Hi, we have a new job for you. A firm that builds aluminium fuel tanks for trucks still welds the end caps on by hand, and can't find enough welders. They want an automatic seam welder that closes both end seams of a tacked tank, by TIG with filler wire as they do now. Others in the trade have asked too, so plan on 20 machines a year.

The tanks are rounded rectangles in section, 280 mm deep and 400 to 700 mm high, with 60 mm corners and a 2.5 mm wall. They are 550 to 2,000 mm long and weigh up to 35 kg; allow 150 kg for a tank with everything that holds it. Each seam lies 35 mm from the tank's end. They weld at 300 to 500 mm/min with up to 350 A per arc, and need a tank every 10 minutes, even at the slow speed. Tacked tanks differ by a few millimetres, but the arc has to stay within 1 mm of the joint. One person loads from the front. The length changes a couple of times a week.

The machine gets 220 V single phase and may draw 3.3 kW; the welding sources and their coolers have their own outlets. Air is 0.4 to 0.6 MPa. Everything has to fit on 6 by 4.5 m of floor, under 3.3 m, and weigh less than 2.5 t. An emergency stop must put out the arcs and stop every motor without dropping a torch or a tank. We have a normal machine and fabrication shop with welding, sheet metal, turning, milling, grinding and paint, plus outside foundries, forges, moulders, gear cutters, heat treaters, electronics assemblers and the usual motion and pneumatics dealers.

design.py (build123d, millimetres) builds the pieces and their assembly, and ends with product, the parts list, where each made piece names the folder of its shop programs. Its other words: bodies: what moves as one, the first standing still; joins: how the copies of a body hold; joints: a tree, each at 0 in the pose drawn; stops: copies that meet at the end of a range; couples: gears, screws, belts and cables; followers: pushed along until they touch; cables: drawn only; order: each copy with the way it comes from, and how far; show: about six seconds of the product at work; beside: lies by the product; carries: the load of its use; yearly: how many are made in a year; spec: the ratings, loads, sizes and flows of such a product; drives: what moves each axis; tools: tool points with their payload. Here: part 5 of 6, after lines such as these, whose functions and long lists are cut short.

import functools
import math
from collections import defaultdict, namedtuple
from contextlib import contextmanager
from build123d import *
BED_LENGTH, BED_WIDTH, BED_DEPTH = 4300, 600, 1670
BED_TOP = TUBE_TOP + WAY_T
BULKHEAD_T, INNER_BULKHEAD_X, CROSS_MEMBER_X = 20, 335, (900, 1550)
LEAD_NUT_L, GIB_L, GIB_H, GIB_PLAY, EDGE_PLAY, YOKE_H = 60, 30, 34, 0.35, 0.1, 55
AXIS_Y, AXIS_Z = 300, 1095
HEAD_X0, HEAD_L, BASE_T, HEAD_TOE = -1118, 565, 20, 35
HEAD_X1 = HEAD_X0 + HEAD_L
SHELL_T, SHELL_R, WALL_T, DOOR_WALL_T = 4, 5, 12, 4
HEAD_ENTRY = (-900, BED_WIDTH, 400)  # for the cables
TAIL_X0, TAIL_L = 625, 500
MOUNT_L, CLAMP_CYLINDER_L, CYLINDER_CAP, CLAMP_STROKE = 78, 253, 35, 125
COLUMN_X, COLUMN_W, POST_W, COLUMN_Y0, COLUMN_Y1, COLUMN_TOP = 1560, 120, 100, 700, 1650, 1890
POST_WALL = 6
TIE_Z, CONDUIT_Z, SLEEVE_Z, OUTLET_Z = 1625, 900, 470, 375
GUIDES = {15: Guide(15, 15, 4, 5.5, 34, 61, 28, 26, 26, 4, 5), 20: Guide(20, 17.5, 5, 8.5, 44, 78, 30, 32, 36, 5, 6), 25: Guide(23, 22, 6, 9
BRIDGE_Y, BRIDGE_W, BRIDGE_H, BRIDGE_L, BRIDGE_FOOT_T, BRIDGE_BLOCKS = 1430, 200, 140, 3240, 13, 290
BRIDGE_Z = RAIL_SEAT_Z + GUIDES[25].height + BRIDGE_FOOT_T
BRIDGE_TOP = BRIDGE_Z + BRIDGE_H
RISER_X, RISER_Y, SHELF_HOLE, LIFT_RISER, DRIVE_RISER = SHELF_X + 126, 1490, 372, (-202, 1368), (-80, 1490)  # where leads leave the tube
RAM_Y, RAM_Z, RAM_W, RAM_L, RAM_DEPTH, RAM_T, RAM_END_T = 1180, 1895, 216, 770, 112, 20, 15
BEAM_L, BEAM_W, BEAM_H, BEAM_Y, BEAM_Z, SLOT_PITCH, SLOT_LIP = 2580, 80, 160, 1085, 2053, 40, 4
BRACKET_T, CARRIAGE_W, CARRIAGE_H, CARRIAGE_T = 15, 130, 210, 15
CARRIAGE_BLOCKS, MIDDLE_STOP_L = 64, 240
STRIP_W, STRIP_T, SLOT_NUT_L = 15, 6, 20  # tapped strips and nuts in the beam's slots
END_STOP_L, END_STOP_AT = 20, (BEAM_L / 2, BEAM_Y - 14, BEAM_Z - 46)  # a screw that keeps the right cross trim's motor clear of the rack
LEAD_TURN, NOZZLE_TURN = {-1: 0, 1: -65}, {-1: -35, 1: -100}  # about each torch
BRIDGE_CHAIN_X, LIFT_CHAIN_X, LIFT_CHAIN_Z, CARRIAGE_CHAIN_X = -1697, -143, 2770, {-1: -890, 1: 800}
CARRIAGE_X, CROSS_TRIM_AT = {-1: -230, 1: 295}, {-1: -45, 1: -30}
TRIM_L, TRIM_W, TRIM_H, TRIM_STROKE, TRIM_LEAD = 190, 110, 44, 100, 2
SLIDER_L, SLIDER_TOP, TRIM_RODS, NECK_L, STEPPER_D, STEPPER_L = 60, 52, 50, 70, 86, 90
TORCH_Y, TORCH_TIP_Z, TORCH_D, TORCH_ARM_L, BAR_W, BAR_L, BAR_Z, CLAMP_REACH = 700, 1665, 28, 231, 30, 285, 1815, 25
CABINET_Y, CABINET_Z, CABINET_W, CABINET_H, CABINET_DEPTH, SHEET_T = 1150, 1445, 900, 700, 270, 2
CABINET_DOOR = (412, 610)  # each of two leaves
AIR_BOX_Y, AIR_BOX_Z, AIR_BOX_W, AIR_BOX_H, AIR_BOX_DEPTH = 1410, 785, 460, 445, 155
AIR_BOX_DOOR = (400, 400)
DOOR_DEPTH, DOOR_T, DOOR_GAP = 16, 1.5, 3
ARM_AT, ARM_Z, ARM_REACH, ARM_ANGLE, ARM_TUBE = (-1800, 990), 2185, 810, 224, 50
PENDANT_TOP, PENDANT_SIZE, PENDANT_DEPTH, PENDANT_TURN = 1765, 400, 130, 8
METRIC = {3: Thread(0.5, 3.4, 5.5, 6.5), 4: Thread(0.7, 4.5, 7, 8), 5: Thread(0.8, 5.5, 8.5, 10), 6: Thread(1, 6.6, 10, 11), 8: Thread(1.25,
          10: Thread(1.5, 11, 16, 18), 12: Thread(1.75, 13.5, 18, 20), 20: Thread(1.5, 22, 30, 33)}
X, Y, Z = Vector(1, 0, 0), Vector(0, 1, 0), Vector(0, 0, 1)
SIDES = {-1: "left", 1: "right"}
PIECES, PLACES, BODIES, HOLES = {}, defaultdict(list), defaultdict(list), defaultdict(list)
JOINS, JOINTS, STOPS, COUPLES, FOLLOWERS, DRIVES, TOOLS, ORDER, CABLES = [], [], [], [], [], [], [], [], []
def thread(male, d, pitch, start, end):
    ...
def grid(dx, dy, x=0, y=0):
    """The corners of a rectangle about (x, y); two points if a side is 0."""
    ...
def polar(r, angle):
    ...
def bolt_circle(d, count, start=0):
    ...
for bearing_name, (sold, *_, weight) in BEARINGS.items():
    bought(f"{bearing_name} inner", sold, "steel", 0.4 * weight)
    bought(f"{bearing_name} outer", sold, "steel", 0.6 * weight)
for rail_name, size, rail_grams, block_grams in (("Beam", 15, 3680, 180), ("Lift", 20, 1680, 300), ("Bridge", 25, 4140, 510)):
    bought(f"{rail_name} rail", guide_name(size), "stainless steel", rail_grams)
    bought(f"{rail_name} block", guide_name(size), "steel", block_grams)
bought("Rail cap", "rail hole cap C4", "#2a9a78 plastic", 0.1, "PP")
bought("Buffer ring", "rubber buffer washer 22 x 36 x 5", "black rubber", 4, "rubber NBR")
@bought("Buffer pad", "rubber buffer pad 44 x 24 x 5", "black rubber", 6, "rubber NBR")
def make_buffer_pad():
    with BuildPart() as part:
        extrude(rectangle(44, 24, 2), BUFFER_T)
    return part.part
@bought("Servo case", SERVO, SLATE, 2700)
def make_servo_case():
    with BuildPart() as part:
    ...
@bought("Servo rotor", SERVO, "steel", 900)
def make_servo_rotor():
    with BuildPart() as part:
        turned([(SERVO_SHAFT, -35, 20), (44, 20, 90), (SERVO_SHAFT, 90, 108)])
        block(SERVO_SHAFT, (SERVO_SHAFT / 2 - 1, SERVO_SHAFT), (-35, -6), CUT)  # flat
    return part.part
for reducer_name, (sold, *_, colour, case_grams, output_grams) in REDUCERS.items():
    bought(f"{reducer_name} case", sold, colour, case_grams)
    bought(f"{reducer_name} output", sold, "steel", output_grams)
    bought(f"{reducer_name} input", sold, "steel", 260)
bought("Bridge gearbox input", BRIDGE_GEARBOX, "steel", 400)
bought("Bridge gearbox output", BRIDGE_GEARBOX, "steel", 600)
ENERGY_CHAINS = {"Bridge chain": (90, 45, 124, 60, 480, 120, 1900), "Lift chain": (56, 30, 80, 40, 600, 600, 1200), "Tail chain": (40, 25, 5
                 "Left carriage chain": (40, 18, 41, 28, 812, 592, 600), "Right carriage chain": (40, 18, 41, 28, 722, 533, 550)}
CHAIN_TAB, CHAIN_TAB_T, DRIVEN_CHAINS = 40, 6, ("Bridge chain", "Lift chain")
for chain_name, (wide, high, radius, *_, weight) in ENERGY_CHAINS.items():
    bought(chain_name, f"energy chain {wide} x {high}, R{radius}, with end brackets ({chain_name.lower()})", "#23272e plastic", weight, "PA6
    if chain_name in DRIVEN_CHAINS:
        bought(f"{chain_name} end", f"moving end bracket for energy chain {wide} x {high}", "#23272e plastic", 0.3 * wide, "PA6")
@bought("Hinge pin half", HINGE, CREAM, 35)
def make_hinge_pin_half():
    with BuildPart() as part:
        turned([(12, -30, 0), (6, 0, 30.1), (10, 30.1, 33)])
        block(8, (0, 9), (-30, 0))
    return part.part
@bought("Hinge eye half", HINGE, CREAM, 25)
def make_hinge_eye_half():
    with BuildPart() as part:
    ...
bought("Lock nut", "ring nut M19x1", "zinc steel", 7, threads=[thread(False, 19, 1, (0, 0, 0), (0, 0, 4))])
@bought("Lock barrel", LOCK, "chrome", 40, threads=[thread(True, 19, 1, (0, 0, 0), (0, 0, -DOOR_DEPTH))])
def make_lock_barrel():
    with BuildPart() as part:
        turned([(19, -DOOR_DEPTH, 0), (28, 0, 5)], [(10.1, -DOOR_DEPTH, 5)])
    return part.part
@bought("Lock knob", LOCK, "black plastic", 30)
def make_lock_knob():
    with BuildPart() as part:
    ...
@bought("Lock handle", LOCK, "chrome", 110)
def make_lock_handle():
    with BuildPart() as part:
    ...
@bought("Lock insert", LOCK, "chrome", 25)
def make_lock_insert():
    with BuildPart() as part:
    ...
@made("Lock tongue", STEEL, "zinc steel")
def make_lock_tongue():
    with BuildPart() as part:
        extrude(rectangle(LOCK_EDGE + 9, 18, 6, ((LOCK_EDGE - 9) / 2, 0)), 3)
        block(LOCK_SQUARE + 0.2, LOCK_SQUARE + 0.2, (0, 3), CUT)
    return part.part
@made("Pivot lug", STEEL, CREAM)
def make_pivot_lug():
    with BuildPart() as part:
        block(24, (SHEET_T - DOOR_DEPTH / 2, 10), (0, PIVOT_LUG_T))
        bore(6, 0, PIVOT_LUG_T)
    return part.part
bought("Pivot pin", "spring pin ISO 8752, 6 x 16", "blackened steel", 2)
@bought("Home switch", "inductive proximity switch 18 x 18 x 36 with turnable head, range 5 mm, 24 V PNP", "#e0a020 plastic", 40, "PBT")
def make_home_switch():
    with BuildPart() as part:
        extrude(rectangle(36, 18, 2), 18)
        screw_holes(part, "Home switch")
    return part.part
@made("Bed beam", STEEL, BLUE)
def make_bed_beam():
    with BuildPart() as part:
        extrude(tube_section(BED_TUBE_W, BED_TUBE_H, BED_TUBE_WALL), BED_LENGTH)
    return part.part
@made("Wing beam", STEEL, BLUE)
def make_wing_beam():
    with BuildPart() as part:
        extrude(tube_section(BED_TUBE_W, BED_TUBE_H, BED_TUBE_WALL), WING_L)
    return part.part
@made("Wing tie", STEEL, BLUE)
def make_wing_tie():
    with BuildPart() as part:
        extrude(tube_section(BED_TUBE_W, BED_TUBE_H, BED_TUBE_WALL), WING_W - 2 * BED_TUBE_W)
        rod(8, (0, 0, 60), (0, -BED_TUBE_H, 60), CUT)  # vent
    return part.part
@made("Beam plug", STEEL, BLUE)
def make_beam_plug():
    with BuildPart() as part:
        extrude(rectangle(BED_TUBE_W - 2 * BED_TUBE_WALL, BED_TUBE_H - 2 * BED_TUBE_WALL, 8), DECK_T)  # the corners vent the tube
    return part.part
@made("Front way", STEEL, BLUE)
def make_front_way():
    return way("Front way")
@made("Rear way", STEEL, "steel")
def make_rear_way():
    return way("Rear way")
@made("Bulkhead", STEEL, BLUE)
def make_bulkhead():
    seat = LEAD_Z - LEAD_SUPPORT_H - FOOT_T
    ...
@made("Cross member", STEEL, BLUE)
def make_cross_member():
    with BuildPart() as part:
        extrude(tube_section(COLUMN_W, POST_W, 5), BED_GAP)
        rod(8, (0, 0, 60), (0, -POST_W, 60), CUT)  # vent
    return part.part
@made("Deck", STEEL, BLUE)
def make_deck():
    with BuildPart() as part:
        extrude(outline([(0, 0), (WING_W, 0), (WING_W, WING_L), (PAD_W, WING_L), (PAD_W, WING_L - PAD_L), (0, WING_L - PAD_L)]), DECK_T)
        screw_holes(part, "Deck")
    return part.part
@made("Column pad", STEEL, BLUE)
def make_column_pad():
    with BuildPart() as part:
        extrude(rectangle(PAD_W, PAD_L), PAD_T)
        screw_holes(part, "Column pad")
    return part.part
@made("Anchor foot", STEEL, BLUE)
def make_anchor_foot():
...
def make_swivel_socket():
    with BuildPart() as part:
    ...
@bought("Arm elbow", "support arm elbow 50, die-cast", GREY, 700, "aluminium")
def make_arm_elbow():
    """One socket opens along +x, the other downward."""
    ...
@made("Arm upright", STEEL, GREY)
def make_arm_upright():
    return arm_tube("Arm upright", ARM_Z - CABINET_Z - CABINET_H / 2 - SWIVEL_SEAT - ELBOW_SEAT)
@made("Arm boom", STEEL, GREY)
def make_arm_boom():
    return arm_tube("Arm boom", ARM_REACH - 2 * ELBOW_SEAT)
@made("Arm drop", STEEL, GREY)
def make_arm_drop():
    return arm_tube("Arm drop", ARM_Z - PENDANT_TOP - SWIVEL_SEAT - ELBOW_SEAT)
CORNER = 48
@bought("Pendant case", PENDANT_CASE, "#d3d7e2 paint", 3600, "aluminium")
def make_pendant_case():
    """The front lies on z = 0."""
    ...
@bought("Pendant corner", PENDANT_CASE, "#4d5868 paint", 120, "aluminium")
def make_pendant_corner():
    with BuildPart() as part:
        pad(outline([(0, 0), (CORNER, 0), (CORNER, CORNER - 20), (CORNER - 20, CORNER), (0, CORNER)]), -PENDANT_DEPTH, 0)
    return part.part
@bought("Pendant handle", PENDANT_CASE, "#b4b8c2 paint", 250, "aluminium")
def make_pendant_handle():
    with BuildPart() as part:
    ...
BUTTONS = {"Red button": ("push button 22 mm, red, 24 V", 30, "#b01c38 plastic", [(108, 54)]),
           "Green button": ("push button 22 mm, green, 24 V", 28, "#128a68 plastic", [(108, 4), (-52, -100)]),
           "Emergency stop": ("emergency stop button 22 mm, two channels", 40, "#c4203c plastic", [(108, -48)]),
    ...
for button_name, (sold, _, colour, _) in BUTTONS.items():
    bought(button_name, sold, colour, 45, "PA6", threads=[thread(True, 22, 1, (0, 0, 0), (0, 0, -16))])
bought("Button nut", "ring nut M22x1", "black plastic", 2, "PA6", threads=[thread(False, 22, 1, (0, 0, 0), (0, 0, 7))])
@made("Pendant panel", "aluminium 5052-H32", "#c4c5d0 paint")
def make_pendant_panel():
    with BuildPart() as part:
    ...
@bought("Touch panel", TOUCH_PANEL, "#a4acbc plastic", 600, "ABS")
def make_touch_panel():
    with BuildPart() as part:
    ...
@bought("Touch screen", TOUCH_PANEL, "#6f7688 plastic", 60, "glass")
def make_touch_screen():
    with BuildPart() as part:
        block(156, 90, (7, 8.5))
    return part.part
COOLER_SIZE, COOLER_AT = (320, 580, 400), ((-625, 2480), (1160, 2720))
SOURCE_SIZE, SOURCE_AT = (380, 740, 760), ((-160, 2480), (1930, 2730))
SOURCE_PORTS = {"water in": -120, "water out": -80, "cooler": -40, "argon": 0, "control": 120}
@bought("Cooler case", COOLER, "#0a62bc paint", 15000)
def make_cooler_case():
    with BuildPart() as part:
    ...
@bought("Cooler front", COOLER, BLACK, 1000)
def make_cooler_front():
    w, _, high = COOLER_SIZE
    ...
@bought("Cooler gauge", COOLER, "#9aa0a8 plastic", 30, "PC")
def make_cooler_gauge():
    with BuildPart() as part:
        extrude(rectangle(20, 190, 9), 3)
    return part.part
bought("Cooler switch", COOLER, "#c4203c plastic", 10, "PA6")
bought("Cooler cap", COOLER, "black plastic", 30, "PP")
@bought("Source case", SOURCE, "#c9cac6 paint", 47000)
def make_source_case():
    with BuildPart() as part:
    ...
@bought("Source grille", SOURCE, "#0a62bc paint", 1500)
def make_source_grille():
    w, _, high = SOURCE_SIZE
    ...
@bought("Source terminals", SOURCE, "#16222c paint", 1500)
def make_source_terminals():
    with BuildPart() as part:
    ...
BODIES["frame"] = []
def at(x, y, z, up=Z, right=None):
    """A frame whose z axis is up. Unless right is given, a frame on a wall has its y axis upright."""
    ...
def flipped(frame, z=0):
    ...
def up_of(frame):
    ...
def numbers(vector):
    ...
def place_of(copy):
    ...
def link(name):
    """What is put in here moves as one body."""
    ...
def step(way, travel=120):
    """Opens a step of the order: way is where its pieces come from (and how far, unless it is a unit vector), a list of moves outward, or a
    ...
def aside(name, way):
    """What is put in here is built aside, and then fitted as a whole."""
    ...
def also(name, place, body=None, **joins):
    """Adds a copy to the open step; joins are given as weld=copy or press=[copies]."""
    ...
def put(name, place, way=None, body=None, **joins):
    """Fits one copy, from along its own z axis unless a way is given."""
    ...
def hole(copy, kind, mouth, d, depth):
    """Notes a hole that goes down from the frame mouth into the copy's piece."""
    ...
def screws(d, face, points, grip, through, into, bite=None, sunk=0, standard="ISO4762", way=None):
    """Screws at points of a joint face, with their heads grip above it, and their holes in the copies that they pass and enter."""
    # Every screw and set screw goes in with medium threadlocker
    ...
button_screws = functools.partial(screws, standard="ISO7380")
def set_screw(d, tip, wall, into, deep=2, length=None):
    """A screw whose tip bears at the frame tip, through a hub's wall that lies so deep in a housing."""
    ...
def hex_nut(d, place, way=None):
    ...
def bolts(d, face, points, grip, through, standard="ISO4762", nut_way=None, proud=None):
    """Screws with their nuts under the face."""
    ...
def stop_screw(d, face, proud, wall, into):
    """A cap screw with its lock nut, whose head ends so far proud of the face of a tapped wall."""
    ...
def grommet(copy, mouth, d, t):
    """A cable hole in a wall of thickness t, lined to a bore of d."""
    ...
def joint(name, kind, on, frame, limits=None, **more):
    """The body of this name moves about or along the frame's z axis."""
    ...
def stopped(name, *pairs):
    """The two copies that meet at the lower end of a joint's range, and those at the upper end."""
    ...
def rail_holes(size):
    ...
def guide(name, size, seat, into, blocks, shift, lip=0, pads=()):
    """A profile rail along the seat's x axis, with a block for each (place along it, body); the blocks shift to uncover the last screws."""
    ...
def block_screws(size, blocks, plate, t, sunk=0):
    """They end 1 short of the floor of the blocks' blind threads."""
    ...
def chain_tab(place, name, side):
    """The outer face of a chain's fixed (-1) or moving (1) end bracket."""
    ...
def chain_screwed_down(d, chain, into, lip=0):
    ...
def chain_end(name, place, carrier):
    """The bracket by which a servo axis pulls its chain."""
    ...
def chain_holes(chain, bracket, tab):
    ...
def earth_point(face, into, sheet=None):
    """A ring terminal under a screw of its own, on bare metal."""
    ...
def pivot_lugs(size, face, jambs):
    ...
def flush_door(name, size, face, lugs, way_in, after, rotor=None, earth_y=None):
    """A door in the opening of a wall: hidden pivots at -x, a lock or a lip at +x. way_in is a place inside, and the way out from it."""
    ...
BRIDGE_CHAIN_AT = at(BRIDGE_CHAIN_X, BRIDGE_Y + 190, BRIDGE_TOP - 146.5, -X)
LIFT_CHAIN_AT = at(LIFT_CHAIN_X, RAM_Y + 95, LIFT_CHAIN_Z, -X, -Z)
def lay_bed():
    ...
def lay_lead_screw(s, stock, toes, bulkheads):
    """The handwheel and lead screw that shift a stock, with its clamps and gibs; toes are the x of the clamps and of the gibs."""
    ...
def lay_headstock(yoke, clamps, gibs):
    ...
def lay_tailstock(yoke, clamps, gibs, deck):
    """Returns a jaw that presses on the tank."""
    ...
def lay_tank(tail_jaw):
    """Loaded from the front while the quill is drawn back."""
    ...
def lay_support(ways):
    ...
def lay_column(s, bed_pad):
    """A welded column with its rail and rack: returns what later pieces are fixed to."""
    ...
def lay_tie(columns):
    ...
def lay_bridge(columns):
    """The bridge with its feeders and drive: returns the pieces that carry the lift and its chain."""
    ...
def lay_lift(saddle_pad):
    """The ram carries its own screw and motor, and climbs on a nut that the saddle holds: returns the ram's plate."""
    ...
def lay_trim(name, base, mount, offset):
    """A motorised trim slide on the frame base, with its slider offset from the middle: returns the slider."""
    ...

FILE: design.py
def lay_torch(s, slider):
    face = place_of(slider) * Pos(0, 0, SLIDER_TOP)
    x = face.position.X
    torch_x = x + s * (1.5 * BAR_W + CLAMP_REACH)
    with aside(f"{SIDES[s]} torch arm", -Y):
        foot, arm = put("Arm foot", face), put("Torch arm", face * Pos(0, 0, 12))
        screws(6, flipped(face, 12), grid(0, 44), 5, [foot], arm, 12, 7)
    screws(5, face, SLIDER_SCREWS, 12, [foot], slider)
    bar = put("Torch bar", at(x + s * BAR_W, TORCH_Y, BAR_Z), s * X)  # for seams under 405 apart the bars go on the arms' inner sides
    screws(6, at(x + s * BAR_W / 2, TORCH_Y, BEAM_Z, s * X), grid(0, 40), BAR_W, [bar], arm, 15)
    clamp = put("Torch clamp", at(torch_x, TORCH_Y, BAR_Z + 3, Z, s * X), s * X)
    screws(5, place_of(clamp) * at(-CLAMP_REACH, 0, 10, -X), grid(18, 0), BAR_W, [bar], clamp)
    tip = at(torch_x, TORCH_Y, TORCH_TIP_Z)
    torch, cup = put("Torch body", tip * Rot(0, 0, LEAD_TURN[s]), clamp=clamp), also("Torch cup", tip)
    screws(5, place_of(clamp) * at(26, -1, 10, Y), [(0, 0)], 12, [clamp], clamp)
    adjuster = put("Wire adjuster", tip * Rot(0, 0, NOZZLE_TURN[s]), [-140 * Z, -900 * Y], clamp=torch)
    also("Wire nozzle", place_of(adjuster))
    set_screw(4, place_of(adjuster) * Pos(NOZZLE_TIP + (NOZZLE_END - NOZZLE_TIP) * 0.6) * at(0, 4.5, 0, Y), 5.5, adjuster, length=6)
    TOOLS.append({"on": cup, "at": numbers(tip.position), "payload_kg": 3})


def lay_carriage(s, blocks, beam, stops, chain):
    side, x = SIDES[s], CARRIAGE_X[s]
    carriage, lever_body = f"{side} carriage", f"{side} clamp"
    back = at(x, BEAM_Y - GUIDES[15].height, BEAM_Z, -Y)
    with link(carriage):
        with aside(carriage, -Y):
            plate = put("Carriage plate", back)
            clamp = put("Clamp block", flipped(back * Pos(-20, -BEAM_H / 2 - 13)))
            screws(6, back, grid(24, 0, -20, -BEAM_H / 2 - 13), CARRIAGE_T - 7, [plate], clamp, sunk=7)
            socket = back * at(*ROD_SOCKETS[s], Y, Z)
            with aside(f"{side} hose rod", Z):
                hose_rod = put("Hose rod", socket * Pos(0, 0, -ROD_SUNK))
                hex_nut(HOSE_ROD["d"], socket * Rot(0, 0, 90), -Z)
            hole(plate, "tap", socket, HOSE_ROD["d"], ROD_SUNK + 3)
            tab = chain_tab(place_of(chain), chain.rpartition("-")[0], 1)
            bracket = put("Chain bracket", at(tab.position.X, back.position.Y, tab.position.Z + CHAIN_BRACKET_T, -Z, -X), Y)
            screws(4, flipped(back * Pos(-42.5, 95)), grid(9, 0), CHAIN_BRACKET_T, [bracket], plate, 8)
            chain_holes(chain, bracket, tab)
        block_screws(15, blocks, plate, CARRIAGE_T, 7)
        lever_axis = at(x - 20, BEAM_Y + 9, BEAM_Z - BEAM_H / 2 - 35, -Z)
        lever = put("Clamp lever", lever_axis, body=lever_body)
        hole(clamp, "tap", lever_axis * Pos(0, 0, -12), 8, 20)
        put("Hose hanger", place_of(hose_rod) * Location(tuple(HANGER_AT), tuple(ROD_WAY), HANGER_SWING[s]), Vector(0, *polar(1, 90 + HOSE_ROD["lean"])), clamp=hose_rod)
        slider = lay_trim(f"{side} height trim", back * at(0, 0, CARRIAGE_T, Z, Y), plate, 0)
    with link(f"{side} height trim"):
        table = put("Trim table", back * Pos(0, 0, CARRIAGE_T + SLIDER_TOP))
        screws(5, place_of(slider) * Pos(0, 0, SLIDER_TOP), SLIDER_SCREWS, 4, [table], slider, 8, 6)
        slider = lay_trim(f"{side} cross trim", place_of(table) * Pos(0, 0, 10), table, CROSS_TRIM_AT[s])
    with link(f"{side} cross trim"):
        lay_torch(s, slider)
    half = CARRIAGE_BLOCKS / 2 + GUIDES[15].block_l / 2
    outer = BEAM_L / 2 - END_STOP_L * (s > 0)
    joint(carriage, "slide", "lift", at(x, BEAM_Y, BEAM_Z, s * X), (MIDDLE_STOP_L / 2 + half - abs(x), outer - half - abs(x)), after={lever_body: 90}, holds_by=[lever, beam])
    stopped(carriage, (blocks[2 + (s < 0)], stops[0]), (blocks[s > 0], stops[1]))
    joint(lever_body, "screw", carriage, lever_axis * Pos(0, 0, -22), (0, 19 * 360), pitch=METRIC[8].pitch, comes_out=True)  # a quarter turn frees the carriage
    stopped(lever_body, (lever, beam))


def lay_beam(ram_plate, chain_post):
    """The beam with its rails, chains and both carriages."""
    mid_y, back_y, top = BEAM_Y + BEAM_W / 2, BEAM_Y + BEAM_W, BEAM_Z + BEAM_H / 2
    rows, sunk = (BEAM_Z - 1.5 * SLOT_PITCH, BEAM_Z + 1.5 * SLOT_PITCH), SLOT_LIP + STRIP_T / 2
    riders = [(CARRIAGE_X[s] + k * CARRIAGE_BLOCKS / 2, f"{side} carriage") for s, side in SIDES.items() for k in (-1, 1)]
    blocks, ends, chains = [], {}, {}
    with link("lift"):
        with aside("beam", -Y):
            beam = put("Beam", at(-BEAM_L / 2, mid_y, BEAM_Z, X))
            bracket = put("Beam bracket", at(0, back_y, BEAM_Z, Y))
            chain_end("Lift chain", LIFT_CHAIN_AT, bracket)
            for z in rows:
                strip = put("Bracket strip", at(-220, back_y - sunk, z, X, Z), BEAM_L * X)
                screws(6, at(0, back_y - SLOT_LIP, z, Y), [(x, 0) for x in (-205, -140, 140, 205)], BRACKET_T + SLOT_LIP, [bracket], strip, 5)
                step((BEAM_L + 20) * X)
                for x, _ in rail_holes(15):
                    also("Slot nut", at(x, BEAM_Y + SLOT_LIP, z, -Y))
                blocks.append(guide("Beam", 15, at(0, BEAM_Y, z, -Y), None, riders, 160, SLOT_LIP))
            strip = put("Chain strip", at(-100, BEAM_Y + sunk, BEAM_Z + SLOT_PITCH / 2, X, Z), BEAM_L * X)
            middle_stop = put("Middle stop", at(0, BEAM_Y, BEAM_Z, -Y))
            screws(5, at(0, BEAM_Y + SLOT_LIP, BEAM_Z + SLOT_PITCH / 2, -Y), grid(60, 0), 10 + SLOT_LIP, [middle_stop], strip, 5)
            chain_strip = put("Chain strip", at(-100, mid_y - SLOT_PITCH / 2, top - sunk, X), BEAM_L * X)
            for s in SIDES:
                with aside(f"{SIDES[s]} beam end", s * X):
                    end = put("Beam end", at(s * BEAM_L / 2 - 12 * (s < 0), mid_y - 12, BEAM_Z, X))
                    ends[s] = stop_screw(6, at(*END_STOP_AT, -X), END_STOP_L, 12, end) if s > 0 else end
                screws(6, at(s * BEAM_L / 2, mid_y, BEAM_Z, s * X), grid(65, 2 * SLOT_PITCH), 12, [end], beam, 12)
        screws(8, at(0, RAM_Y, BEAM_Z, -Y), [(x, z) for x in (-55, 0, 55) for z in (-110, 110)], BRACKET_T, [bracket], ram_plate, 14)
        for s, side in SIDES.items():
            chains[s] = put(f"{side.title()} carriage chain", at(CARRIAGE_CHAIN_X[s], mid_y - SLOT_PITCH / 2, top + 50, s * Y), Z)
            chain_screwed_down(5, chains[s], chain_strip, lip=SLOT_LIP)
    with link("bridge"):
        chain = put("Lift chain", LIFT_CHAIN_AT, Z)
        bolts(5, flipped(chain_tab(place_of(chain), "Lift chain", -1), 5), grid(0, 30), CHAIN_TAB_T + 5, [chain, chain_post], "ISO7380")
    for s in SIDES:
        lay_carriage(s, [copy for row in blocks for copy in row[s + 1:s + 3]], beam, (middle_stop, ends[s]), chains[s])


def lay_controls(plate):
    """What the cabinet's mounting plate carries."""
    face = place_of(plate) * Pos(0, 0, MOUNTING_PLATE_T)
    for name, (_, _, high, *_, places) in PANEL_UNITS.items():
        for x, y in places:
            unit = put(name, face * Pos(x, y))
            button_screws(4, place_of(unit), grid(0, high + 18), 3, [unit], plate)
    rail = put("Hat rail", face * Pos(0, -200))
    button_screws(4, place_of(rail), [(-285, 0), (-132, 0), (285, 0)], 1, [rail], plate, 7)
    for name, (*_, x) in RAIL_UNITS.items():
        put(name, place_of(rail) * Pos(x, 0), snap=rail)
    board = face * Pos(*BOARD_AT)
    step(up_of(face))
    for x, y in BOARD_HOLES:
        also("Board spacer", board * Pos(x, y))
    put("Relay board", board * Pos(0, 0, 8))
    screws(3, board, BOARD_HOLES, 8 + BOARD_T, [], plate)
    lug = put("Earth lug", face * Pos(340, -200))
    bolts(6, place_of(lug) * Pos(0, 0, -MOUNTING_PLATE_T), [(0, 0)], MOUNTING_PLATE_T + 1, [plate], proud=10)

def lay_cabinet(column):
    """The main cabinet on the left column."""
    back, top_z = at(CABINET_X, CABINET_Y, CABINET_Z, -X), CABINET_Z + CABINET_H / 2
    front = lambda up, out: at(CABINET_X - out, CABINET_Y - CABINET_W / 2, CABINET_Z + up, -Y)
    opening, sills, tabs = back * Pos(0, 0, CABINET_DEPTH), [], []
    leaves = [opening * Rot(0, 0, turn) * Pos(-(CABINET_DOOR[0] + DOOR_GAP) / 2, 0) for turn in (0, 180)]
    with aside("cabinet", -X):  # TIG stitch welds
        wrap = put("Cabinet wrap", back)
        bosses = [put("Plate boss", back * Pos(x, y, SHEET_T), weld=wrap) for x, y in grid(720, 540)]
        doubler = put("Doubler", back * at(0, CABINET_H / 2 - SHEET_T, 0, -Y), Z, weld=wrap)
        top = put("Cabinet top", back * at(0, CABINET_H / 2, 0, -Y), Z, weld=[wrap, doubler])
        bottom = put("Cabinet bottom", back * at(0, SHEET_T - CABINET_H / 2, 0, -Y), -Z, weld=wrap)
        for lid, k in ((top, 1), (bottom, -1)):
            tabs.append(put("Mullion tab", opening * Pos(-5, k * (CABINET_H / 2 - SHEET_T - 28), -MULLION_DEEP - MULLION_T - 6), weld=lid))
            sills.append(put("Cabinet sill", opening * Pos(0, k * (CABINET_H / 2 - SHEET_T - SILL_H / 2), -SHEET_T), weld=[wrap, lid]))
        lugs = [pivot_lugs(CABINET_DOOR, leaf, jambs) for leaf, jambs in zip(leaves, (sills[::-1], sills))]
        trough = put("Chain trough", at(BRIDGE_CHAIN_X, CABINET_Y, top_z, Z, -Y), weld=top)
    for post, x in zip(column["posts"], (400, -425)):
        screws(6, back, grid(0, 580, x), SHEET_T, [wrap], post)
    earth_point(back * Pos(400, -100, SHEET_T), column["posts"][0], wrap)
    with aside("controls", -X):
        plate = put("Mounting plate", back * Pos(0, 0, SHEET_T + BOSS_H))
        lay_controls(plate)
    for copy in bosses:
        screws(6, place_of(copy) * Pos(0, 0, BOSS_H), [(0, 0)], MOUNTING_PLATE_T, [plate], copy, 12)

    by_the_door = [60 * Y, -400 * X]
    fan = put("Filter fan", front(*FAN_AT))
    also("Filter mat", place_of(fan))
    also("Thermostat knob", front(*THERMOSTAT_AT) * Pos(0, 0, FAN_T))
    button_screws(4, flipped(place_of(fan)), grid(190, 190), SHEET_T, [wrap], fan, 8)
    handheld = put("Handheld", front(20, 192))
    for name, x, y, z in (("face", 0, 0, 44), ("keys", 0, 0, 45), ("stop", 46, 118, 44), ("dial", 56, 10, 45)):
        also(f"Handheld {name}", place_of(handheld) * Pos(x, y, z))
    button_screws(5, flipped(place_of(handheld)), [(0, -100), (0, 30)], SHEET_T, [wrap], handheld, 10, way=by_the_door)
    for up in SOCKETS_UP:
        socket = put("Panel socket", front(up, SOCKET_OUT))
        hole(wrap, "clear", place_of(socket), 23, SHEET_T)
        bolts(3, place_of(socket) * Pos(0, 0, -SHEET_T), grid(30, 30), 6 + SHEET_T, [socket, wrap], "ISO7380", by_the_door)
    gland = put("Conduit gland", at(CABINET_X - CONDUIT_OUT, POST_Y, CABINET_Z - CABINET_H / 2, -Z))
    put("Gland nut", flipped(place_of(gland), -SHEET_T), [50 * Z, 60 * Y, -300 * X])
    hole(bottom, "clear", place_of(gland), 64, SHEET_T)
    grommet(bottom, at(AIR_WAY_X, AIR_WAY_Y, CABINET_Z - CABINET_H / 2, -Z), 50, SHEET_T)  # to the air box
    for side, z, d in ((-1, CONDUIT_Z, 52), (-1, SLEEVE_Z, 52), (1, SLEEVE_Z, 52), (1, OUTLET_Z, 60)):  # the front post is the duct
        grommet(column["posts"][0], at(side * COLUMN_W / 2 - COLUMN_X, POST_Y, z, side * X), d, POST_WALL)
    put("Conduit", at(CABINET_X - CONDUIT_OUT, POST_Y, CONDUIT_Z), [-20 * Z, -300 * X], press=gland)  # the gland's claw catches one of its ribs
    put("Mains gland", at(*MAINS_AT, Y))
    put("Grip nut", flipped(at(*MAINS_AT, Y), -SHEET_T), [-60 * Y, 40 * Z, -400 * X])
    hole(wrap, "clear", at(*MAINS_AT, Y), 20.5, SHEET_T)
    for lead in (HOME_LEAD_AT, LIMIT_LEAD_AT):
        grommet(wrap, at(*lead, Y), 8, SHEET_T)
    isolator = put("Main switch", at(*MAIN_SWITCH_AT, Y))
    hole(wrap, "clear", place_of(isolator), 45, SHEET_T)
    button_screws(4, flipped(place_of(isolator)), grid(48, 48), SHEET_T, [wrap], isolator, 8)

    chain = put("Bridge chain", BRIDGE_CHAIN_AT, Y)
    under = flipped(chain_tab(place_of(chain), "Bridge chain", -1), 2 * SHEET_T)
    bolts(5, under, grid(20, 0), CHAIN_TAB_T + 2 * SHEET_T, [chain, trough, top], nut_way=[-65 * Z, -300 * X])
    lay_pendant(top, doubler)
    mullion = put("Mullion", flipped(opening, -MULLION_DEEP), -X)
    for tab, y in zip(tabs, (298, -298)):
        button_screws(5, opening * Pos(0, 0, -MULLION_DEEP - MULLION_T), [(-11, y)], MULLION_T, [mullion], tab, 8)
    way_in = Vector(CHAIN_HOLE_X, CHAIN_HOLE_Y, top_z - 45), 250 * Z
    flush_door("Rear leaf", CABINET_DOOR, leaves[0], lugs[0], way_in, {"front leaf lock": 90, "front leaf": 90}, earth_y=-240)
    flush_door("Front leaf", CABINET_DOOR, leaves[1], lugs[1], way_in, {"front leaf lock": 90, "pendant arm": 45}, "Lock handle", 240)
    entry = put("Entry plate", at(CHAIN_HOLE_X, CHAIN_HOLE_Y, top_z + SHEET_T))
    screws(4, place_of(entry) * Pos(0, 0, -2 * SHEET_T), grid(36, 62), ENTRY_PLATE_T + 2 * SHEET_T, [entry, trough, top], doubler)


def lay_air_box(column):
    back = at(CABINET_X, AIR_BOX_Y, AIR_BOX_Z, -X)
    opening = back * Pos(0, 0, AIR_BOX_DEPTH + SHEET_T)
    with aside("air box", -X):
        box = put("Air box", back)
        put("Door strike", opening * Pos(0, 0, -DOOR_DEPTH - 1 - DOOR_WALL_T), weld=box)
        rim = put("Air box frame", back * Pos(0, 0, AIR_BOX_DEPTH), weld=box)
        lugs = pivot_lugs(AIR_BOX_DOOR, opening, (rim, rim))
        for k in (-1, 1):
            grommet(box, at(AIR_WAY_X, AIR_WAY_Y, AIR_BOX_Z + k * AIR_BOX_H / 2, k * Z), 50, SHEET_T)
    screws(6, back, grid(260, 320, 30), SHEET_T, [box], column["box plate"])
    for name, x, y in (("Air unit", 70, 60), ("Valve island", -40, -105)):
        unit = put(name, back * Pos(x, y, SHEET_T))
        screws(5, back, grid(114, 0, x, y), SHEET_T + 4, [unit, box], column["box plate"])
    flush_door("Air box door", AIR_BOX_DOOR, opening, lugs, (Vector(AIR_WAY_X, AIR_WAY_Y, AIR_BOX_Z - 200), -150 * Z), {"air box door lock": 90}, "Lock insert")


def lay_pendant(*roof):
    top_z = CABINET_Z + CABINET_H / 2
    swung = at(*ARM_AT, 0) * Rot(0, 0, ARM_ANGLE)
    hung = swung * Pos(ARM_REACH, 0)
    turned_in = at(hung.position.X, hung.position.Y, PENDANT_TOP) * Rot(0, 0, PENDANT_TURN)
    face = turned_in * at(0, -PENDANT_DEPTH / 2, -PENDANT_SIZE / 2, -Y)

    def pinned(fitting, tube, frame):
        button_screws(5, frame, grid(24, 26), 7, [fitting], tube, 5)

    foot = put("Swivel foot", at(*ARM_AT, top_z))
    socket = also("Swivel socket", swung * Pos(0, 0, top_z), "pendant arm")
    screws(6, flipped(place_of(foot)), grid(56, 56), SHEET_T + DOUBLER_T, roof, foot, 10, way=[-80 * Z, -300 * X])
    for copy in roof:
        hole(copy, "clear", place_of(foot), 44, SHEET_T + DOUBLER_T)
    with link("pendant arm"):
        upright = put("Arm upright", swung * Pos(0, 0, top_z + SWIVEL_SEAT))
        pinned(socket, upright, swung * at(ARM_TUBE / 2, 0, top_z + 75, X))
        elbows = [put("Arm elbow", swung * Pos(0, 0, ARM_Z))]
        boom = put("Arm boom", swung * at(ELBOW_SEAT, 0, ARM_Z, X))
        elbows.append(put("Arm elbow", hung * at(0, 0, ARM_Z, Z, -X), up_of(place_of(boom))))
        drop = put("Arm drop", hung * Pos(0, 0, PENDANT_TOP + SWIVEL_SEAT), -Z)
        for elbow, tube in zip(elbows, (upright, drop)):
            for s in SIDES:
                pinned(elbow, tube, place_of(elbow) * at(s * ARM_TUBE / 2, 0, -78, s * X))
            pinned(elbow, boom, place_of(elbow) * at(72, 0, ARM_TUBE / 2, Z, Y))
    with link("pendant"), aside("pendant", -Z):
        case = put("Pendant case", face)
        for k in range(4):
            also("Pendant corner", face * Rot(0, 0, 90 * k) * Pos(PENDANT_SIZE / 2 - CORNER, PENDANT_SIZE / 2 - CORNER))
        for s in SIDES:
            also("Pendant handle", face * at(s * PENDANT_SIZE / 2, 0, -28, Z, s * X))
        neck = put("Swivel foot", turned_in)
        cup = also("Swivel socket", hung * Pos(0, 0, PENDANT_TOP), "pendant arm")
        screws(6, flipped(turned_in), grid(56, 56), 6, [case], neck, 10, way=[-120 * Z, 200 * up_of(face)])
        with aside("pendant panel", up_of(face)):
            panel = put("Pendant panel", face * Pos(0, 0, -4))
            display = put("Touch panel", face * Pos(*SCREEN_AT, -1))
            also("Touch screen", place_of(display), glue=display)
            button_screws(3, flipped(place_of(display)), grid(SCREEN_SIZE[0] - 10, SCREEN_SIZE[1] - 10), 3, [panel], display, 6)
            for name, (*_, places) in BUTTONS.items():
                for x, y in places:
                    put("Button nut", flipped(place_of(put(name, face * Pos(x, y, -1))), -3))
        button_screws(4, place_of(panel), grid(PANEL_SIZE - 14, PANEL_SIZE - 14), 3, [panel], case)
    with link("pendant arm"):
        pinned(cup, drop, hung * at(ARM_TUBE / 2, 0, PENDANT_TOP + 75, X))
    joint("pendant arm", "hinge", "frame", at(*ARM_AT, top_z + 25), (-120, 45), holds_by=[foot, socket])  # the stops are set short of the column
    joint("pendant", "hinge", "pendant arm", turned_in * Pos(0, 0, 25), (-150, 150), holds_by=[neck, cup])


def lay_sources():
    put("Mains plug", at(-COLUMN_X + 400, BED_DEPTH + 1000, 32, Y), Z)
    for x, y in COOLER_AT:
        front = at(x, y, 0)
        put("Cooler case", front)
        also("Cooler front", front)
        also("Cooler gauge", front * at(-10, 0, 245, -Y))
        also("Cooler switch", front * at(-125, 0, 365, -Y))
        also("Cooler cap", front * Pos(0, 110, COOLER_SIZE[2]))
    for x, y in SOURCE_AT:
        put("Source case", at(x, y, 0))
        also("Source grille", at(x, y, 0))
        also("Source terminals", at(x, y, 0))
        put("Source plug", at(x - 40, y + SOURCE_SIZE[1] + 90, 45, -X), Z)
    for x in (-1400, -1430):  # air and argon
        put("Hose plug", at(x, BED_DEPTH + 150, 8, Y), Z)

def lay_out():
    ways, bulkheads, pads, decks = lay_bed()
    head_slide = lay_lead_screw(-1, "headstock", (HEAD_X1 + 18, HEAD_X0 + 40), bulkheads)
    tail_slide = lay_lead_screw(1, "tailstock", (TAIL_X0 + GIB_L / 2, TAIL_X0 + TAIL_L - GIB_L / 2), bulkheads)
    lay_support(ways)
    lay_headstock(*head_slide)
    tail_jaw = lay_tailstock(*tail_slide, decks[1])
    columns = {s: lay_column(s, pads[s]) for s in SIDES}
    lay_tie(columns)
    saddle_pad, chain_post = lay_bridge(columns)
    lay_beam(lay_lift(saddle_pad), chain_post)
    lay_cabinet(columns[-1])
    lay_air_box(columns[-1])
    lay_sources()
    lay_tank(tail_jaw)
    for name, holes in HOLES.items():
        if "bought" in PIECES[name]:
            tapped = [thread(False, h.d, METRIC[h.d].pitch, numbers(h.at), numbers(h.at + h.along * h.depth)) for h in holes if h.kind == "tap"]
            if tapped:
                PIECES[name]["threads"] = PIECES[name].get("threads", []) + tapped


lay_out()


# ---------------------------------------------------------------- Cables and hoses

AIR_HOSE, WATER_HOSE, EARTH_WIRE = "#9a9a96 plastic", "#2f8fd8 plastic", "#7fae2a plastic"
TRAY_Z, BED_LEAD_Z = BED_TOP - 50 + SHEET_T, 136  # what leads lie on: the tray's floor, the bed's cross members
TUBE_LEAD_Z = BRIDGE_Z + 30  # where they lie in the bridge
SERVO_SOCKET, SWITCH_LEAD, LUG_BARREL = (0, 54, 100), (18, 0, 9), (0, -15, 12)
RETURN_BIGHT, RETURN_BIGHT_Y = 500, (1290, 1560)  # the weld returns' slack for the headstock's travel
SLEEVE_PLACES = [*bolt_circle(9.5, 3), *bolt_circle(27, 10)]


def cable(d, *runs, finish="black rubber"):
    CABLES.append({"d": d, "finish": finish, "through": [point for run in runs for point in run]})


def via(body, point, way):
    return [[body, [round(v, 2) for v in Vector(point)], numbers(Vector(way).normalized())]]


def laid(body, r, *corners, beside=(0, 0, 0)):
    """Straight runs with bends of radius r; beside is the cable's place in its bundle, where it starts."""
    corners, shift = [Vector(c) for c in corners], Vector(beside)
    ways = [(b - a).normalized() for a, b in zip(corners, corners[1:])]
    points = via(body, corners[0] + shift, ways[0])
    for corner, a, b in zip(corners[1:], ways, ways[1:]):
        reach = r * math.tan(math.radians(a.get_angle(b)) / 2)
        points += via(body, corner - a * reach + shift, a)
        shift = shift.rotate(Axis((0, 0, 0), a.cross(b)), a.get_angle(b))
        points += via(body, corner + b * reach + shift, b)
    return points + via(body, corners[-1] + shift, ways[-1])


def backward(run):
    return [[body, point, [-v + 0.0 for v in way]] for body, point, way in reversed(run)]


def spot(copy, x=0, y=0, z=0):
    return (place_of(copy) * Pos(x, y, z)).position


def out_of(copy, point, way=Z):
    """A cable's first point, given in the piece's own frame."""
    body = next(name for name, copies in BODIES.items() if copy in copies)
    return via(body, spot(copy, *point), spot(copy, *way) - spot(copy))


def into(copy, point, way=Z):
    return backward(out_of(copy, point, way))


def chain_mouth(name, side, across=0, outward=0, beyond=0):
    """A place in the open end of a chain's fixed (-1) or moving (1) run."""
    _, _, r, _, fixed, moving, _ = ENERGY_CHAINS[name]
    return spot(f"{name}-1", (fixed if side < 0 else moving) + beyond, side * (r + outward), across)


def through_chain(name, fixed_body, moving_body, across, outward=0):
    _, _, r, _, fixed, moving, _ = ENERGY_CHAINS[name]
    r += outward
    on = lambda body, x, y, way: via(body, spot(f"{name}-1", x, y, across), spot(f"{name}-1", *way) - spot(f"{name}-1"))
    return on(fixed_body, fixed - 10, -r, -X) + on(fixed_body, 0, -r, -X) + on(fixed_body, -r, 0, Y) + on(fixed_body, 0, r, X) + on(moving_body, moving - 10, r, X)


def terminal(copy, across=0, up=1):
    """A plug on the front of one of the cabinet's units."""
    _, _, high, depth, *_ = (PANEL_UNITS | RAIL_UNITS)[copy.rpartition("-")[0]]
    return spot(copy, across, up * high / 5, depth)


def from_terminal(start, lane, r, *corners):
    """Leaves a terminal for the plane that lies lane from the cabinet's back, and goes on through corners (y, z) in it, or (x, y, z)."""
    return laid("frame", r, start, (CABINET_X - lane, start.Y, start.Z), *(c if len(c) == 3 else (CABINET_X - lane, *c) for c in corners))


def wire_cabinet():
    """Mains, and the leads between the cabinet's units"""
    drives, steppers = [f"Servo drive-{k}" for k in (1, 2, 3)], [f"Stepper driver-{k}" for k in (1, 2, 3, 4)]
    row = lambda x: terminal("Terminal row-1", x)
    motor_row = lambda k: terminal("Motor terminals-1", 7 * k - 21)
    board = lambda x, y: spot("Relay board-1", x, y, BOARD_T)
    jumpers = [(8, terminal("Breaker-1"), terminal("Mains filter-1", up=-1)), (8, terminal("Mains filter-1", 8), terminal("Contactor-1", -10)),
               (7, terminal("Mains filter-1", -8), terminal("Power supply-1")), (8, terminal("Power supply-1", up=-1), row(-95)),
               (5, terminal("Safety relay-1", 5), terminal("Contactor-1", 10)), (5, row(-85), terminal("Safety relay-1", -5)),
               (5, row(-75), terminal("Controller-1", -55, -1)), (5, terminal("Safety relay-1", 6, -1), board(-64, -35)), (6, terminal("Controller-1", -40, -1), board(22, -36)),
               (7, board(0, 27), row(-55)), (8, terminal("Controller-1", -25, -1), row(-45)), (4, board(60, 27), spot("Filter fan-1", -60, 20, -20)),
               (8, terminal("Power supply-1", 15, -1), terminal("Motor contactor-1", -10)), (8, terminal("Motor contactor-1", -15, -1), terminal("Motor terminals-1", 20, -1)),
               (4, terminal("Safety relay-1"), terminal("Motor contactor-1", 15)), (4, terminal("Safety relay-1", -9), terminal("Controller-1", -10, -1))]
    for k, unit in enumerate(drives):
        jumpers += [(7, terminal("Contactor-1", 12 * k - 12, -1), terminal(unit, -8)), (5, terminal("Controller-1", 55 - 12 * k), terminal(unit, -8, -1)),
                    (4, row(6 * k - 52), terminal(unit, 8)), (4, spot("Safety relay-1", 6 * k - 6, 0, RAIL_UNITS["Safety relay"][3]), terminal(unit, 0, -1))]  # supply, command, brake, safe torque off
    for k, unit in enumerate(steppers):
        jumpers += [(5, motor_row(k + 3), terminal(unit, -5, -1)), (4, terminal("Controller-1", -25 - 10 * k), terminal(unit, 5, -1))]
    for k in (1, 2, 3):
        jumpers += [(5, motor_row(k - 1), terminal(f"DC driver-{k}", -5)), (4, terminal("Controller-1", 4 + 6 * k), terminal(f"DC driver-{k}", 5))]
    for k, (d, start, end) in enumerate(jumpers):
        cable(d, from_terminal(start, 212 + 5 * (k % 4), 4 * d, (end.Y, end.Z), tuple(end)), finish="#30343c plastic")

    for k in (1, 2, 3, 4):  # protective earth: cabinet and frame, mounting plate, and in a loop each leaf of the door
        lug = spot(f"Earth lug-{k}", *LUG_BARREL)
        if k < 3:
            cable(5, from_terminal(row(50 + 10 * k), 110, 20, (lug.Y, lug.Z), tuple(lug)), finish=EARTH_WIRE)
        else:
            cable(5, from_terminal(row(50 + 10 * k), 145, 20, (lug.Y, lug.Z + 120), (lug.Y, lug.Z + 70)), into(f"Earth lug-{k}", LUG_BARREL), finish=EARTH_WIRE)
    behind, breaker = COLUMN_Y1 + 110, spot("Breaker-1", 0, -41, 30)
    line, load = (spot("Main switch-1", x, 0, -50) for x in (-11, 11))
    cable(12, out_of("Mains plug-1", (0, 0, 0), -Z), laid("frame", 55, (-COLUMN_X + 150, behind + 400, 6), (-COLUMN_X, behind, 6), (-COLUMN_X, behind, MAINS_AT.Z),
          (MAINS_AT.X, behind, MAINS_AT.Z), MAINS_AT - 20 * Y), laid("frame", 40, MAINS_AT - 25 * Y, MAINS_AT - 95 * Y, line - 45 * Y, line))
    cable(8, laid("frame", 28, load, load - 70 * Y, (load.X, load.Y - 70, MAINS_AT.Z), (breaker.X, breaker.Y, MAINS_AT.Z), breaker))
    switch, end = spot("Home switch-2", *SWITCH_LEAD), spot("Controller-1", -80, 55, 40)
    x, y, z = HOME_LEAD_AT
    cable(4, laid("frame", 20, switch, (switch.X, y + 80, switch.Z), (switch.X, y + 80, z), (x, y + 80, z), (x, y - 80, z), (x, y - 80, end.Z + 30), end + 30 * Z, end))
    switch, end = spot("Home switch-3", *SWITCH_LEAD), spot("Controller-1", -80, 55, 65)
    (x, y, z), lane, low = LIMIT_LEAD_AT, switch.X + 13, COLUMN_TOP + 2.5  # it lies on the column's head beside the rail pad, and rises clear of the rear cap's edge
    cable(4, laid("frame", 20, switch, switch + 20 * Y, (lane, switch.Y + 50, switch.Z), (lane, switch.Y + 100, low), (lane, y - 80, low), (lane, y - 30, switch.Z),
                  (lane, y + 90, switch.Z), (lane, y + 90, z), (x, y + 90, z), (x, y - 80, z), (x, y - 80, end.Z + 30), end + 30 * Z, end))


def wire_pendant():
    up, out = spot("Arm elbow-1"), spot("Arm elbow-2")
    back_of = lambda button: into(button, (0, 0, -45), -Z)
    for d, start, across, end in ((8, terminal("Controller-1", 0), -4, into("Touch panel-1", (32, 0, -34), -Z)), (5, terminal("Safety relay-1", up=-1), 4, back_of("Emergency stop-1"))):
        beside = spot("Arm elbow-1", 0, across) - up
        cable(d, from_terminal(start, 212, 35, (ARM_AT[1], 1550), (ARM_AT[1], 1690)), via("frame", spot("Swivel foot-1", z=-4) + beside, Z),
              laid("pendant arm", 45, spot("Arm upright-1", z=150), up, out, spot("Arm drop-1", z=150), beside=beside), via("pendant", spot("Swivel foot-2", z=-60) + beside, -Z),
              via("pendant", Vector(end[0][1]) - 42 * Vector(end[0][2]) + 42 * Z, -Z), end)
    buttons = [f"{name}-{k + 1}" for name, (*_, places) in BUTTONS.items() for k in range(len(places)) if name != "Emergency stop"]
    for k, button in enumerate(buttons):
        cable(3, laid("pendant", 14, spot("Touch panel-1", 8 * k - 50, -50, -34), spot("Touch panel-1", 8 * k - 50, -50, -64), spot(button, z=-64), spot(button, z=-45)))


def wire_sockets():
    """The handheld keypad and the headstock's two boxes plug into the cabinet's side."""
    # The boxes' leads hang loose into the bed; before the headstock is wound out past 450 they are unplugged and laid in the tray.
    plug = lambda k: out_of(f"Panel socket-{k}", (0, 0, 50))
    for k in (1, 2, 3):
        start, end = spot(f"Panel socket-{k}", z=-12), spot("Controller-1", 110, (45, -30, 30)[k - 1], 25 + 10 * k)
        cable(4, laid("frame", 16, start, start + (20 + 5 * k) * Y, (end.X, start.Y + 20 + 5 * k, end.Z), end))
    start, end = spot("Panel socket-2", 0, -5, -12), terminal("Safety relay-1", -6, -1)  # the keypad's stop button
    cable(4, laid("frame", 16, start, start + 18 * Y, (CABINET_X - 205, start.Y + 18, start.Z), (CABINET_X - 205, end.Y, end.Z), end))
    cable(6, plug(2), out_of("Handheld-1", (95, -55, 80), (-0.3, -1, 0)), out_of("Handheld-1", (0, -160, 20), -X), out_of("Handheld-1", (-85, -70, 25), Y), into("Handheld-1", (-52, -30, 25), -X))
    for k, box, out, y in ((1, "Button station-1", 95, 455), (3, "Joystick box-1", 85, 440)):
        start, end, under = spot(f"Panel socket-{k}", z=50), spot(box), spot(box, z=-60)
        x = HEAD_ENTRY[0] - 30 * k
        climb = [(x, under.Y, 700), (x, under.Y, under.Z), under] if k == 1 else [(under.X, under.Y, 700), under]
        cable(9, laid("frame", 32, start, spot(f"Panel socket-{k}", z=out), (start.X + 8 * k, start.Y - 50, 1100)),
              laid("frame", 60, (start.X + 90 - 22 * k, y, BED_TOP + 40), (start.X + 90 - 22 * k, y, BED_LEAD_Z), (-CROSS_MEMBER_X[1] + 60, y, BED_LEAD_Z)),
              via("frame", (-1300, y - 230, 20), X),  # slack for the headstock's travel
              laid("headstock", 40, (x - 150, y - 45, BED_LEAD_Z), (x, y - 45, BED_LEAD_Z), (x, y - 45, 345), *climb, end))


def conduit_run(forward, outward):
    """From inside the cabinet, down the conduit and the column's front post, and out of its foot."""
    x, beside = CABINET_X - CONDUIT_OUT, Vector(-outward, -forward, 0)
    return (laid("frame", CONDUIT_R, (x, POST_Y, CABINET_Z - CABINET_H / 2 + 4), (x, POST_Y, CONDUIT_Z), (CABINET_X - 10, POST_Y, CONDUIT_Z), beside=beside)
            + laid("frame", 75, (CABINET_X - 5, POST_Y, CONDUIT_Z), (30 - COLUMN_X, POST_Y, CONDUIT_Z), (-25 - COLUMN_X, POST_Y, OUTLET_Z), (90 - COLUMN_X, POST_Y, OUTLET_Z),
                   beside=(0, -forward, -outward)))


def sleeve_run(k):
    """The bundle that hangs from the air box and passes through the column's front post."""
    return laid("frame", 60, (AIR_WAY_X, AIR_WAY_Y, 590), (AIR_WAY_X, AIR_WAY_Y, 520), (AIR_WAY_X - 30, AIR_WAY_Y - 20, 380), (AIR_WAY_X, POST_Y, SLEEVE_Z),
                (90 - COLUMN_X, POST_Y, SLEEVE_Z), beside=SLEEVE_PLACES[k])


def down_to_sleeve(k, start=None):
    """From the terminal row or another terminal, through the air box, into the bundle."""
    x, y, _ = Vector(AIR_WAY_X, AIR_WAY_Y) + SLEEVE_PLACES[k]
    return from_terminal(start or terminal("Terminal row-1", 10 * k - 90, -1), 145, 25, (AIR_WAY_Y + (80 if start else -80), 1160), (x, y, 1160), (x, y, 1000)) + sleeve_run(k)


def tray_run(k, d, x):
    return via("frame", (-1415, POST_Y - 45, 410), (0.4, -0.4, -1)) + laid("frame", 0, (-1260, BED_WIDTH + 20 + 10 * k, TRAY_Z + d), (x, BED_WIDTH + 20 + 10 * k, TRAY_Z + d))


def floor_run(d, x, source, socket, bight=()):
    """Over the floor behind the bed, from x, round the corners of a bight, to a socket (across, up) on a welding source."""
    end = spot(f"Source terminals-{source}", socket[0], -25, socket[1])
    front = end.Y - (90 if socket[1] < 200 else 130)
    rise = via("frame", (end.X, front - 190, d / 2), Y) + via("frame", end, Y)
    return laid("frame", 120, (x, 1150, d / 2), *((*corner, d / 2) for corner in bight), (x, BED_DEPTH + 150, d / 2), (end.X, front - 330, d / 2), (end.X, front - 200, d / 2)) + rise


def wire_bed():
    """Air, argon, sensors and the support's jack."""
    island = lambda k: out_of("Valve island-1", (45, 56 - 12 * k, 52), X) + sleeve_run(k)
    supply = lambda k: via("frame", (spot(f"Hose plug-{k}").X, 1150, 4), Y) + into(f"Hose plug-{k}", (0, 0, 0), -Z)
    cable(8, out_of("Air unit-1", (-35, 0, 34), -X), into("Valve island-1", (12, 65, 48), Y), finish=AIR_HOSE)
    cable(8, out_of("Air unit-1", (35, 0, 34), X), via("frame", (AIR_WAY_X + 30, AIR_WAY_Y - 25, 780), -Z), sleeve_run(5), supply(1))
    cable(8, out_of("Valve island-1", (45, -4, 52), X), sleeve_run(11), supply(2))
    x, y, _ = Vector(AIR_WAY_X, AIR_WAY_Y) + SLEEVE_PLACES[5]
    cable(4, from_terminal(terminal("Terminal row-1", -80, -1), 145, 25, (1200, 1160), (x, y, 1160), (x, y, 995)), into("Air unit-1", (0, 70, 36), Y))
    cable(6, from_terminal(terminal("Terminal row-1", -90, -1), 125, 25, (1200, 1160), (AIR_WAY_X, AIR_WAY_Y, 1160), (AIR_WAY_X, AIR_WAY_Y, 990)), into("Valve island-1", (-32, 65, 48), Y))
    for k, d, start in ((0, 8, island(0)), (1, 8, island(1)), (2, 4, down_to_sleeve(6))):
        x, z = (*LIFTER_PORTS, (12, -30))[k]  # over and under the piston, and the reed switches
        port = spot("Lifter body-1", x, LIFTER_VALVE if d == 8 else 36, z)
        end = laid("support height", 26, (port.X, 400, 335), (port.X, port.Y + 27, 335), port + 27 * Y, port) if k == 1 else via("support height", port, -Y)
        cable(d, start, tray_run(k, d, x - 200), via("frame", (x - 40, BED_WIDTH, 335), -Y), end)
    motor = spot("Jack body-1", 150, -5, 36)
    cable(6, down_to_sleeve(7, terminal("DC driver-3", up=-1)), tray_run(3, 6, motor.X - 30), laid("frame", 40, (motor.X + 130, BED_WIDTH, motor.Z), motor + 130 * X, motor))
    sensor = motor + 12 * Z
    cable(4, down_to_sleeve(12), tray_run(6, 4, sensor.X - 30), laid("frame", 40, (sensor.X + 140, BED_WIDTH, sensor.Z), sensor + 140 * X, sensor))

    chain_end, low, high = chain_mouth("Tail chain", 1), spot("Pedestal back-1", 170, 90), spot("Pedestal back-1", 0, 520)
    turn_x, past_y = chain_end.X - 90, BED_WIDTH - 36
    cylinder = lambda z: into("Clamp cylinder caps-1", (0, -75, z), -Y)
    for k, d, start, across in ((4, 8, island(2), 9), (5, 4, down_to_sleeve(8), -8)):
        inside = laid("tailstock", 31, chain_end, (turn_x, chain_end.Y, chain_end.Z), (turn_x, past_y, chain_end.Z + 30), (low.X + 100, past_y, chain_end.Z + 30), low + 100 * X, low - 40 * X, beside=(0, across, 0))
        end = (into("Hand valve-1", (0, 0, -15), -Z) + into("Hand valve-1", (0, 0, 0), -Z) if d == 8
               else via("tailstock", high + Vector(-80, 20, -120), Z) + via("tailstock", high + 14 * Y, (1, 0, 0.5)) + into("Clamp cylinder barrel-1", (0, -43, 20), -Y))
        cable(d, start, tray_run(k, d, 1100), via("frame", (1430, chain_end.Y + across, BED_TOP + 2), X), through_chain("Tail chain", "frame", "tailstock", across), inside, end)
    for port, z, across in zip(VALVE_PORTS, (CYLINDER_CAP / 2, CLAMP_CYLINDER_L - CYLINDER_CAP / 2), (4, -6)):
        sag = via("tailstock", (high.X + 110, AXIS_Y + across, AXIS_Z - 175), (z / 250, 0, 1))
        cable(8, out_of("Hand valve-1", (*port, 1), -Z), out_of("Hand valve-1", (*port, -10), -Z), via("tailstock", high + across * Y, (1, 0, 0.4)), sag, cylinder(z), finish=AIR_HOSE)

    for source in (1, 2):
        cable(8, island(2 + source), floor_run(8, -1380 + 15 * source, source, (SOURCE_PORTS["argon"], 205)))
        cable(5, down_to_sleeve(8 + source), floor_run(5, -1340 + 10 * source, source, (SOURCE_PORTS["control"], 205)))
        for z, port, d, finish in ((270, "water in", 10, WATER_HOSE), (315, "water out", 10, WATER_HOSE), (360, "cooler", 5, "black rubber")):
            cable(d, out_of(f"Cooler front-{source}", (120, -25, z), -Y), into(f"Source terminals-{source}", (SOURCE_PORTS[port], -25, 205), -Y), finish=finish)
        start, plug = spot(f"Source case-{source}", 100, SOURCE_SIZE[1], 400), spot(f"Source plug-{source}")
        cable(20, laid("frame", 75, start, (start.X, plug.Y, start.Z), (start.X, plug.Y, plug.Z), plug))
        top = COOLER_SIZE[2]  # the cooler's mains cord lies coiled on its lid
        coil = [out_of(f"Cooler case-{source}", (polar(85, turn)[0], 250 + polar(85, turn)[1], top + 5 + turn / 36), polar(1, turn + 90)) for turn in range(180, 1800, 90)]
        cable(9, out_of(f"Cooler case-{source}", (-85, COOLER_SIZE[1], top - 90), Y), out_of(f"Cooler case-{source}", (-85, COOLER_SIZE[1] + 50, top - 40)),
              out_of(f"Cooler case-{source}", (-85, COOLER_SIZE[1], top + 10), -Y), *coil)


def wire_headstock():
    """The spindle's servo and home switch, and the two weld returns, which lie in a bight on the floor behind the bed."""
    entry = Vector(HEAD_ENTRY)
    socket, switch = spot("Servo case-1", *SERVO_SOCKET), spot("Home switch-1", *SWITCH_LEAD)
    motor = laid("headstock", 50, entry + Vector(-18, 40, -12), entry + Vector(-18, -120, -12), (socket.X, socket.Y, 620), socket)
    home = laid("headstock", 20, entry + Vector(18, 40, -12), entry + Vector(18, -60, -12), (switch.X, entry.Y - 60, 600), (switch.X, entry.Y - 60, switch.Z), switch)
    for d, start, outward, end in ((11, terminal("Servo drive-3", 8, -1), 17, motor), (4, terminal("Controller-1", 20, -1), -17, home)):
        inside = from_terminal(start, 235, 45, (start.Y, 1190), (CABINET_X - CONDUIT_OUT - outward, POST_Y + 45, 1155))
        cable(d, inside, conduit_run(0, outward), via("frame", (-1200, 950 + outward, 120), (1, 0.5, 0)), end)
    for source in (1, 2):
        lug, x = spot(f"Weld lug-{source}", *WELD_LUG_MOUTH), entry.X + 20 * source - 30
        cable(12, out_of(f"Brush stud-{source}", (0, 0, 5)), into(f"Brush-{source}", (0, 0, 0), -Z), finish="copper")
        near, far = RETURN_BIGHT_Y[0] - (x - entry.X), RETURN_BIGHT_Y[1] + (x - entry.X)
        bight = [(x, near), (x + RETURN_BIGHT, near), (x + RETURN_BIGHT, far), (x, far)]
        cable(16, laid("headstock", 65, lug, lug - 150 * Z, (x, lug.Y, 700), (x, lug.Y, entry.Z + 10), (x, entry.Y + 60, entry.Z + 10)), floor_run(16, x, source, (120, 130), bight))


def bridge_run(across, outward):
    """Through the chain and into the bridge's tube."""
    x, high = BRIDGE_CHAIN_X - across, chain_mouth("Bridge chain", 1, across, outward)
    r = -BRIDGE_L / 2 - 5 - x
    return (through_chain("Bridge chain", "frame", "bridge", across, outward)
            + laid("bridge", r, (x, high.Y, high.Z), (x, high.Y - 5 - r, high.Z), (20 - BRIDGE_L / 2, high.Y - 5 - r, high.Z)))


def riser(r, x, y):
    """Along the bridge's tube, and up through its top."""
    return laid("bridge", r, (x - 300, y, TUBE_LEAD_Z), (x, y, TUBE_LEAD_Z), (x, y, BRIDGE_TOP + 5))


def to_bridge(unit):
    """From the lower edge of a unit in the cabinet, through the entry plate, into the bridge."""
    (across, outward, d), high = BRIDGE_CABLES[unit], PANEL_UNITS[unit.rpartition("-")[0]][2]
    x, y, mouth = BRIDGE_CHAIN_X - across, CHAIN_HOLE_Y + outward, chain_mouth("Bridge chain", -1, across, outward)
    start = spot(unit, 0, -high / 2, spot(unit).X - x)
    side = spot(unit, -PANEL_UNITS["Controller"][1] / 2, 30, spot(unit).X - x)
    first, crown = [side] if unit == "Controller-1" else [start, start - 4.5 * d * Z], mouth.Z + 20
    return laid("frame", 3.3 * d, *first, (x, y, first[-1].Z), (x, y, crown), (x, y + 40, crown)) + via("frame", mouth, Y) + bridge_run(across, outward)


def wire_gantry():
    socket = spot("Servo case-2", *SERVO_SOCKET)
    x, y = DRIVE_RISER
    cable(11, to_bridge("Servo drive-1"), riser(50, x, y + 5), laid("bridge", 45, (x, y + 5, BRIDGE_TOP + 10), (x, y + 5, socket.Z + 80), socket + 80 * Z, socket))
    switch = spot("Home switch-4", *SWITCH_LEAD)
    cable(4, to_bridge("Controller-1"), riser(50, x, y - 7), laid("bridge", 16, (x, y - 7, BRIDGE_TOP + 8), (x, y - 7, switch.Z + 45), (175, 1400, switch.Z + 45),
          (175, switch.Y, switch.Z + 20), switch + 20 * Z, switch))

    lift_chain = lambda across: riser(50, LIFT_RISER[0] - across, LIFT_RISER[1] - 7) + via("bridge", chain_mouth("Lift chain", -1, across, beyond=12), Z) + through_chain("Lift chain", "bridge", "lift", across)
    socket, end, top = spot("Servo case-3", *SERVO_SOCKET), chain_mouth("Lift chain", 1), RAM_Z + RAM_L + 40
    cable(11, to_bridge("Servo drive-2"), lift_chain(0), laid("lift", 42, end, end - 70 * Z, end + Vector(0, 88, -70), (end.X, end.Y + 88, top),
          (-40, end.Y + 125, top + 25), (0, socket.Y + 60, top + 100), socket + 60 * Y, socket))
    for k, (s, trim) in enumerate((s, trim) for s in SIDES for trim in ("height", "cross")):
        carriage, chain, x = f"{SIDES[s]} carriage", f"{SIDES[s].title()} carriage chain", CARRIAGE_X[s]
        across, lane = (10, 18, -18, -10)[k], 10 if trim == "cross" else -10
        start, mouth = chain_mouth("Lift chain", 1, across), chain_mouth(chain, -1, s * lane, beyond=45)
        y, z, round_x = BEAM_Y + 75 - 8 * (k - 1) * (k > 1), end.Z - 90 - 8 * k, -255 - 8 * k
        level = mouth.Z + 8 * (k == 1)
        turn = [(8 * k - 5, y, level), (8 * k - 5, mouth.Y, mouth.Z)] if s < 0 else [(-60, y, mouth.Z), (15, mouth.Y, mouth.Z)]
        on_beam = laid("lift", 21, start, (start.X, start.Y, z), (round_x, start.Y + 10, z), (round_x, start.Y + 10, level), (round_x, y, level), *turn, mouth)
        leaves, motor, turn_x = chain_mouth(chain, 1, s * lane), f"Stepper case-{k + 1}", x - s * (100 + lane / 2)
        if trim == "height":
            last = laid(carriage, 22, leaves, (turn_x, leaves.Y, leaves.Z), (turn_x, spot(motor).Y, leaves.Z + 20), (x - s * (STEPPER_D - 1) / 2, spot(motor).Y, leaves.Z + 20))
        else:
            ahead = [(turn_x, spot(motor).Y - 10, leaves.Z), (x + 40, spot(motor).Y - 10, leaves.Z)] * (s > 0)
            last = laid(carriage, 22, leaves, (turn_x, leaves.Y, leaves.Z), *ahead) + via(f"{SIDES[s]} height trim", spot(motor, z=30) + Z * (STEPPER_D - 1) / 2, -Z)
        cable(7, to_bridge(f"Stepper driver-{k + 1}"), lift_chain(across), on_beam, through_chain(chain, "lift", carriage, s * lane), last)
        lead_x, motor_x, beside = TRIM_SWITCH_X + TRIM_SWITCH_LEAD, TRIM_L / 2 + NECK_L + 55, TRIM_W / 2 + 12  # the home switch joins the motor's cable
        corners = ((lead_x, TRIM_POCKET_W / 2), (lead_x, beside), (motor_x, beside), (motor_x, (STEPPER_D - 1) / 2))
        cable(3, laid(carriage if trim == "height" else f"{SIDES[s]} height trim", 11, *(spot(f"Trim housing-{k + 1}", *corner, TRIM_AXIS) for corner in corners)))
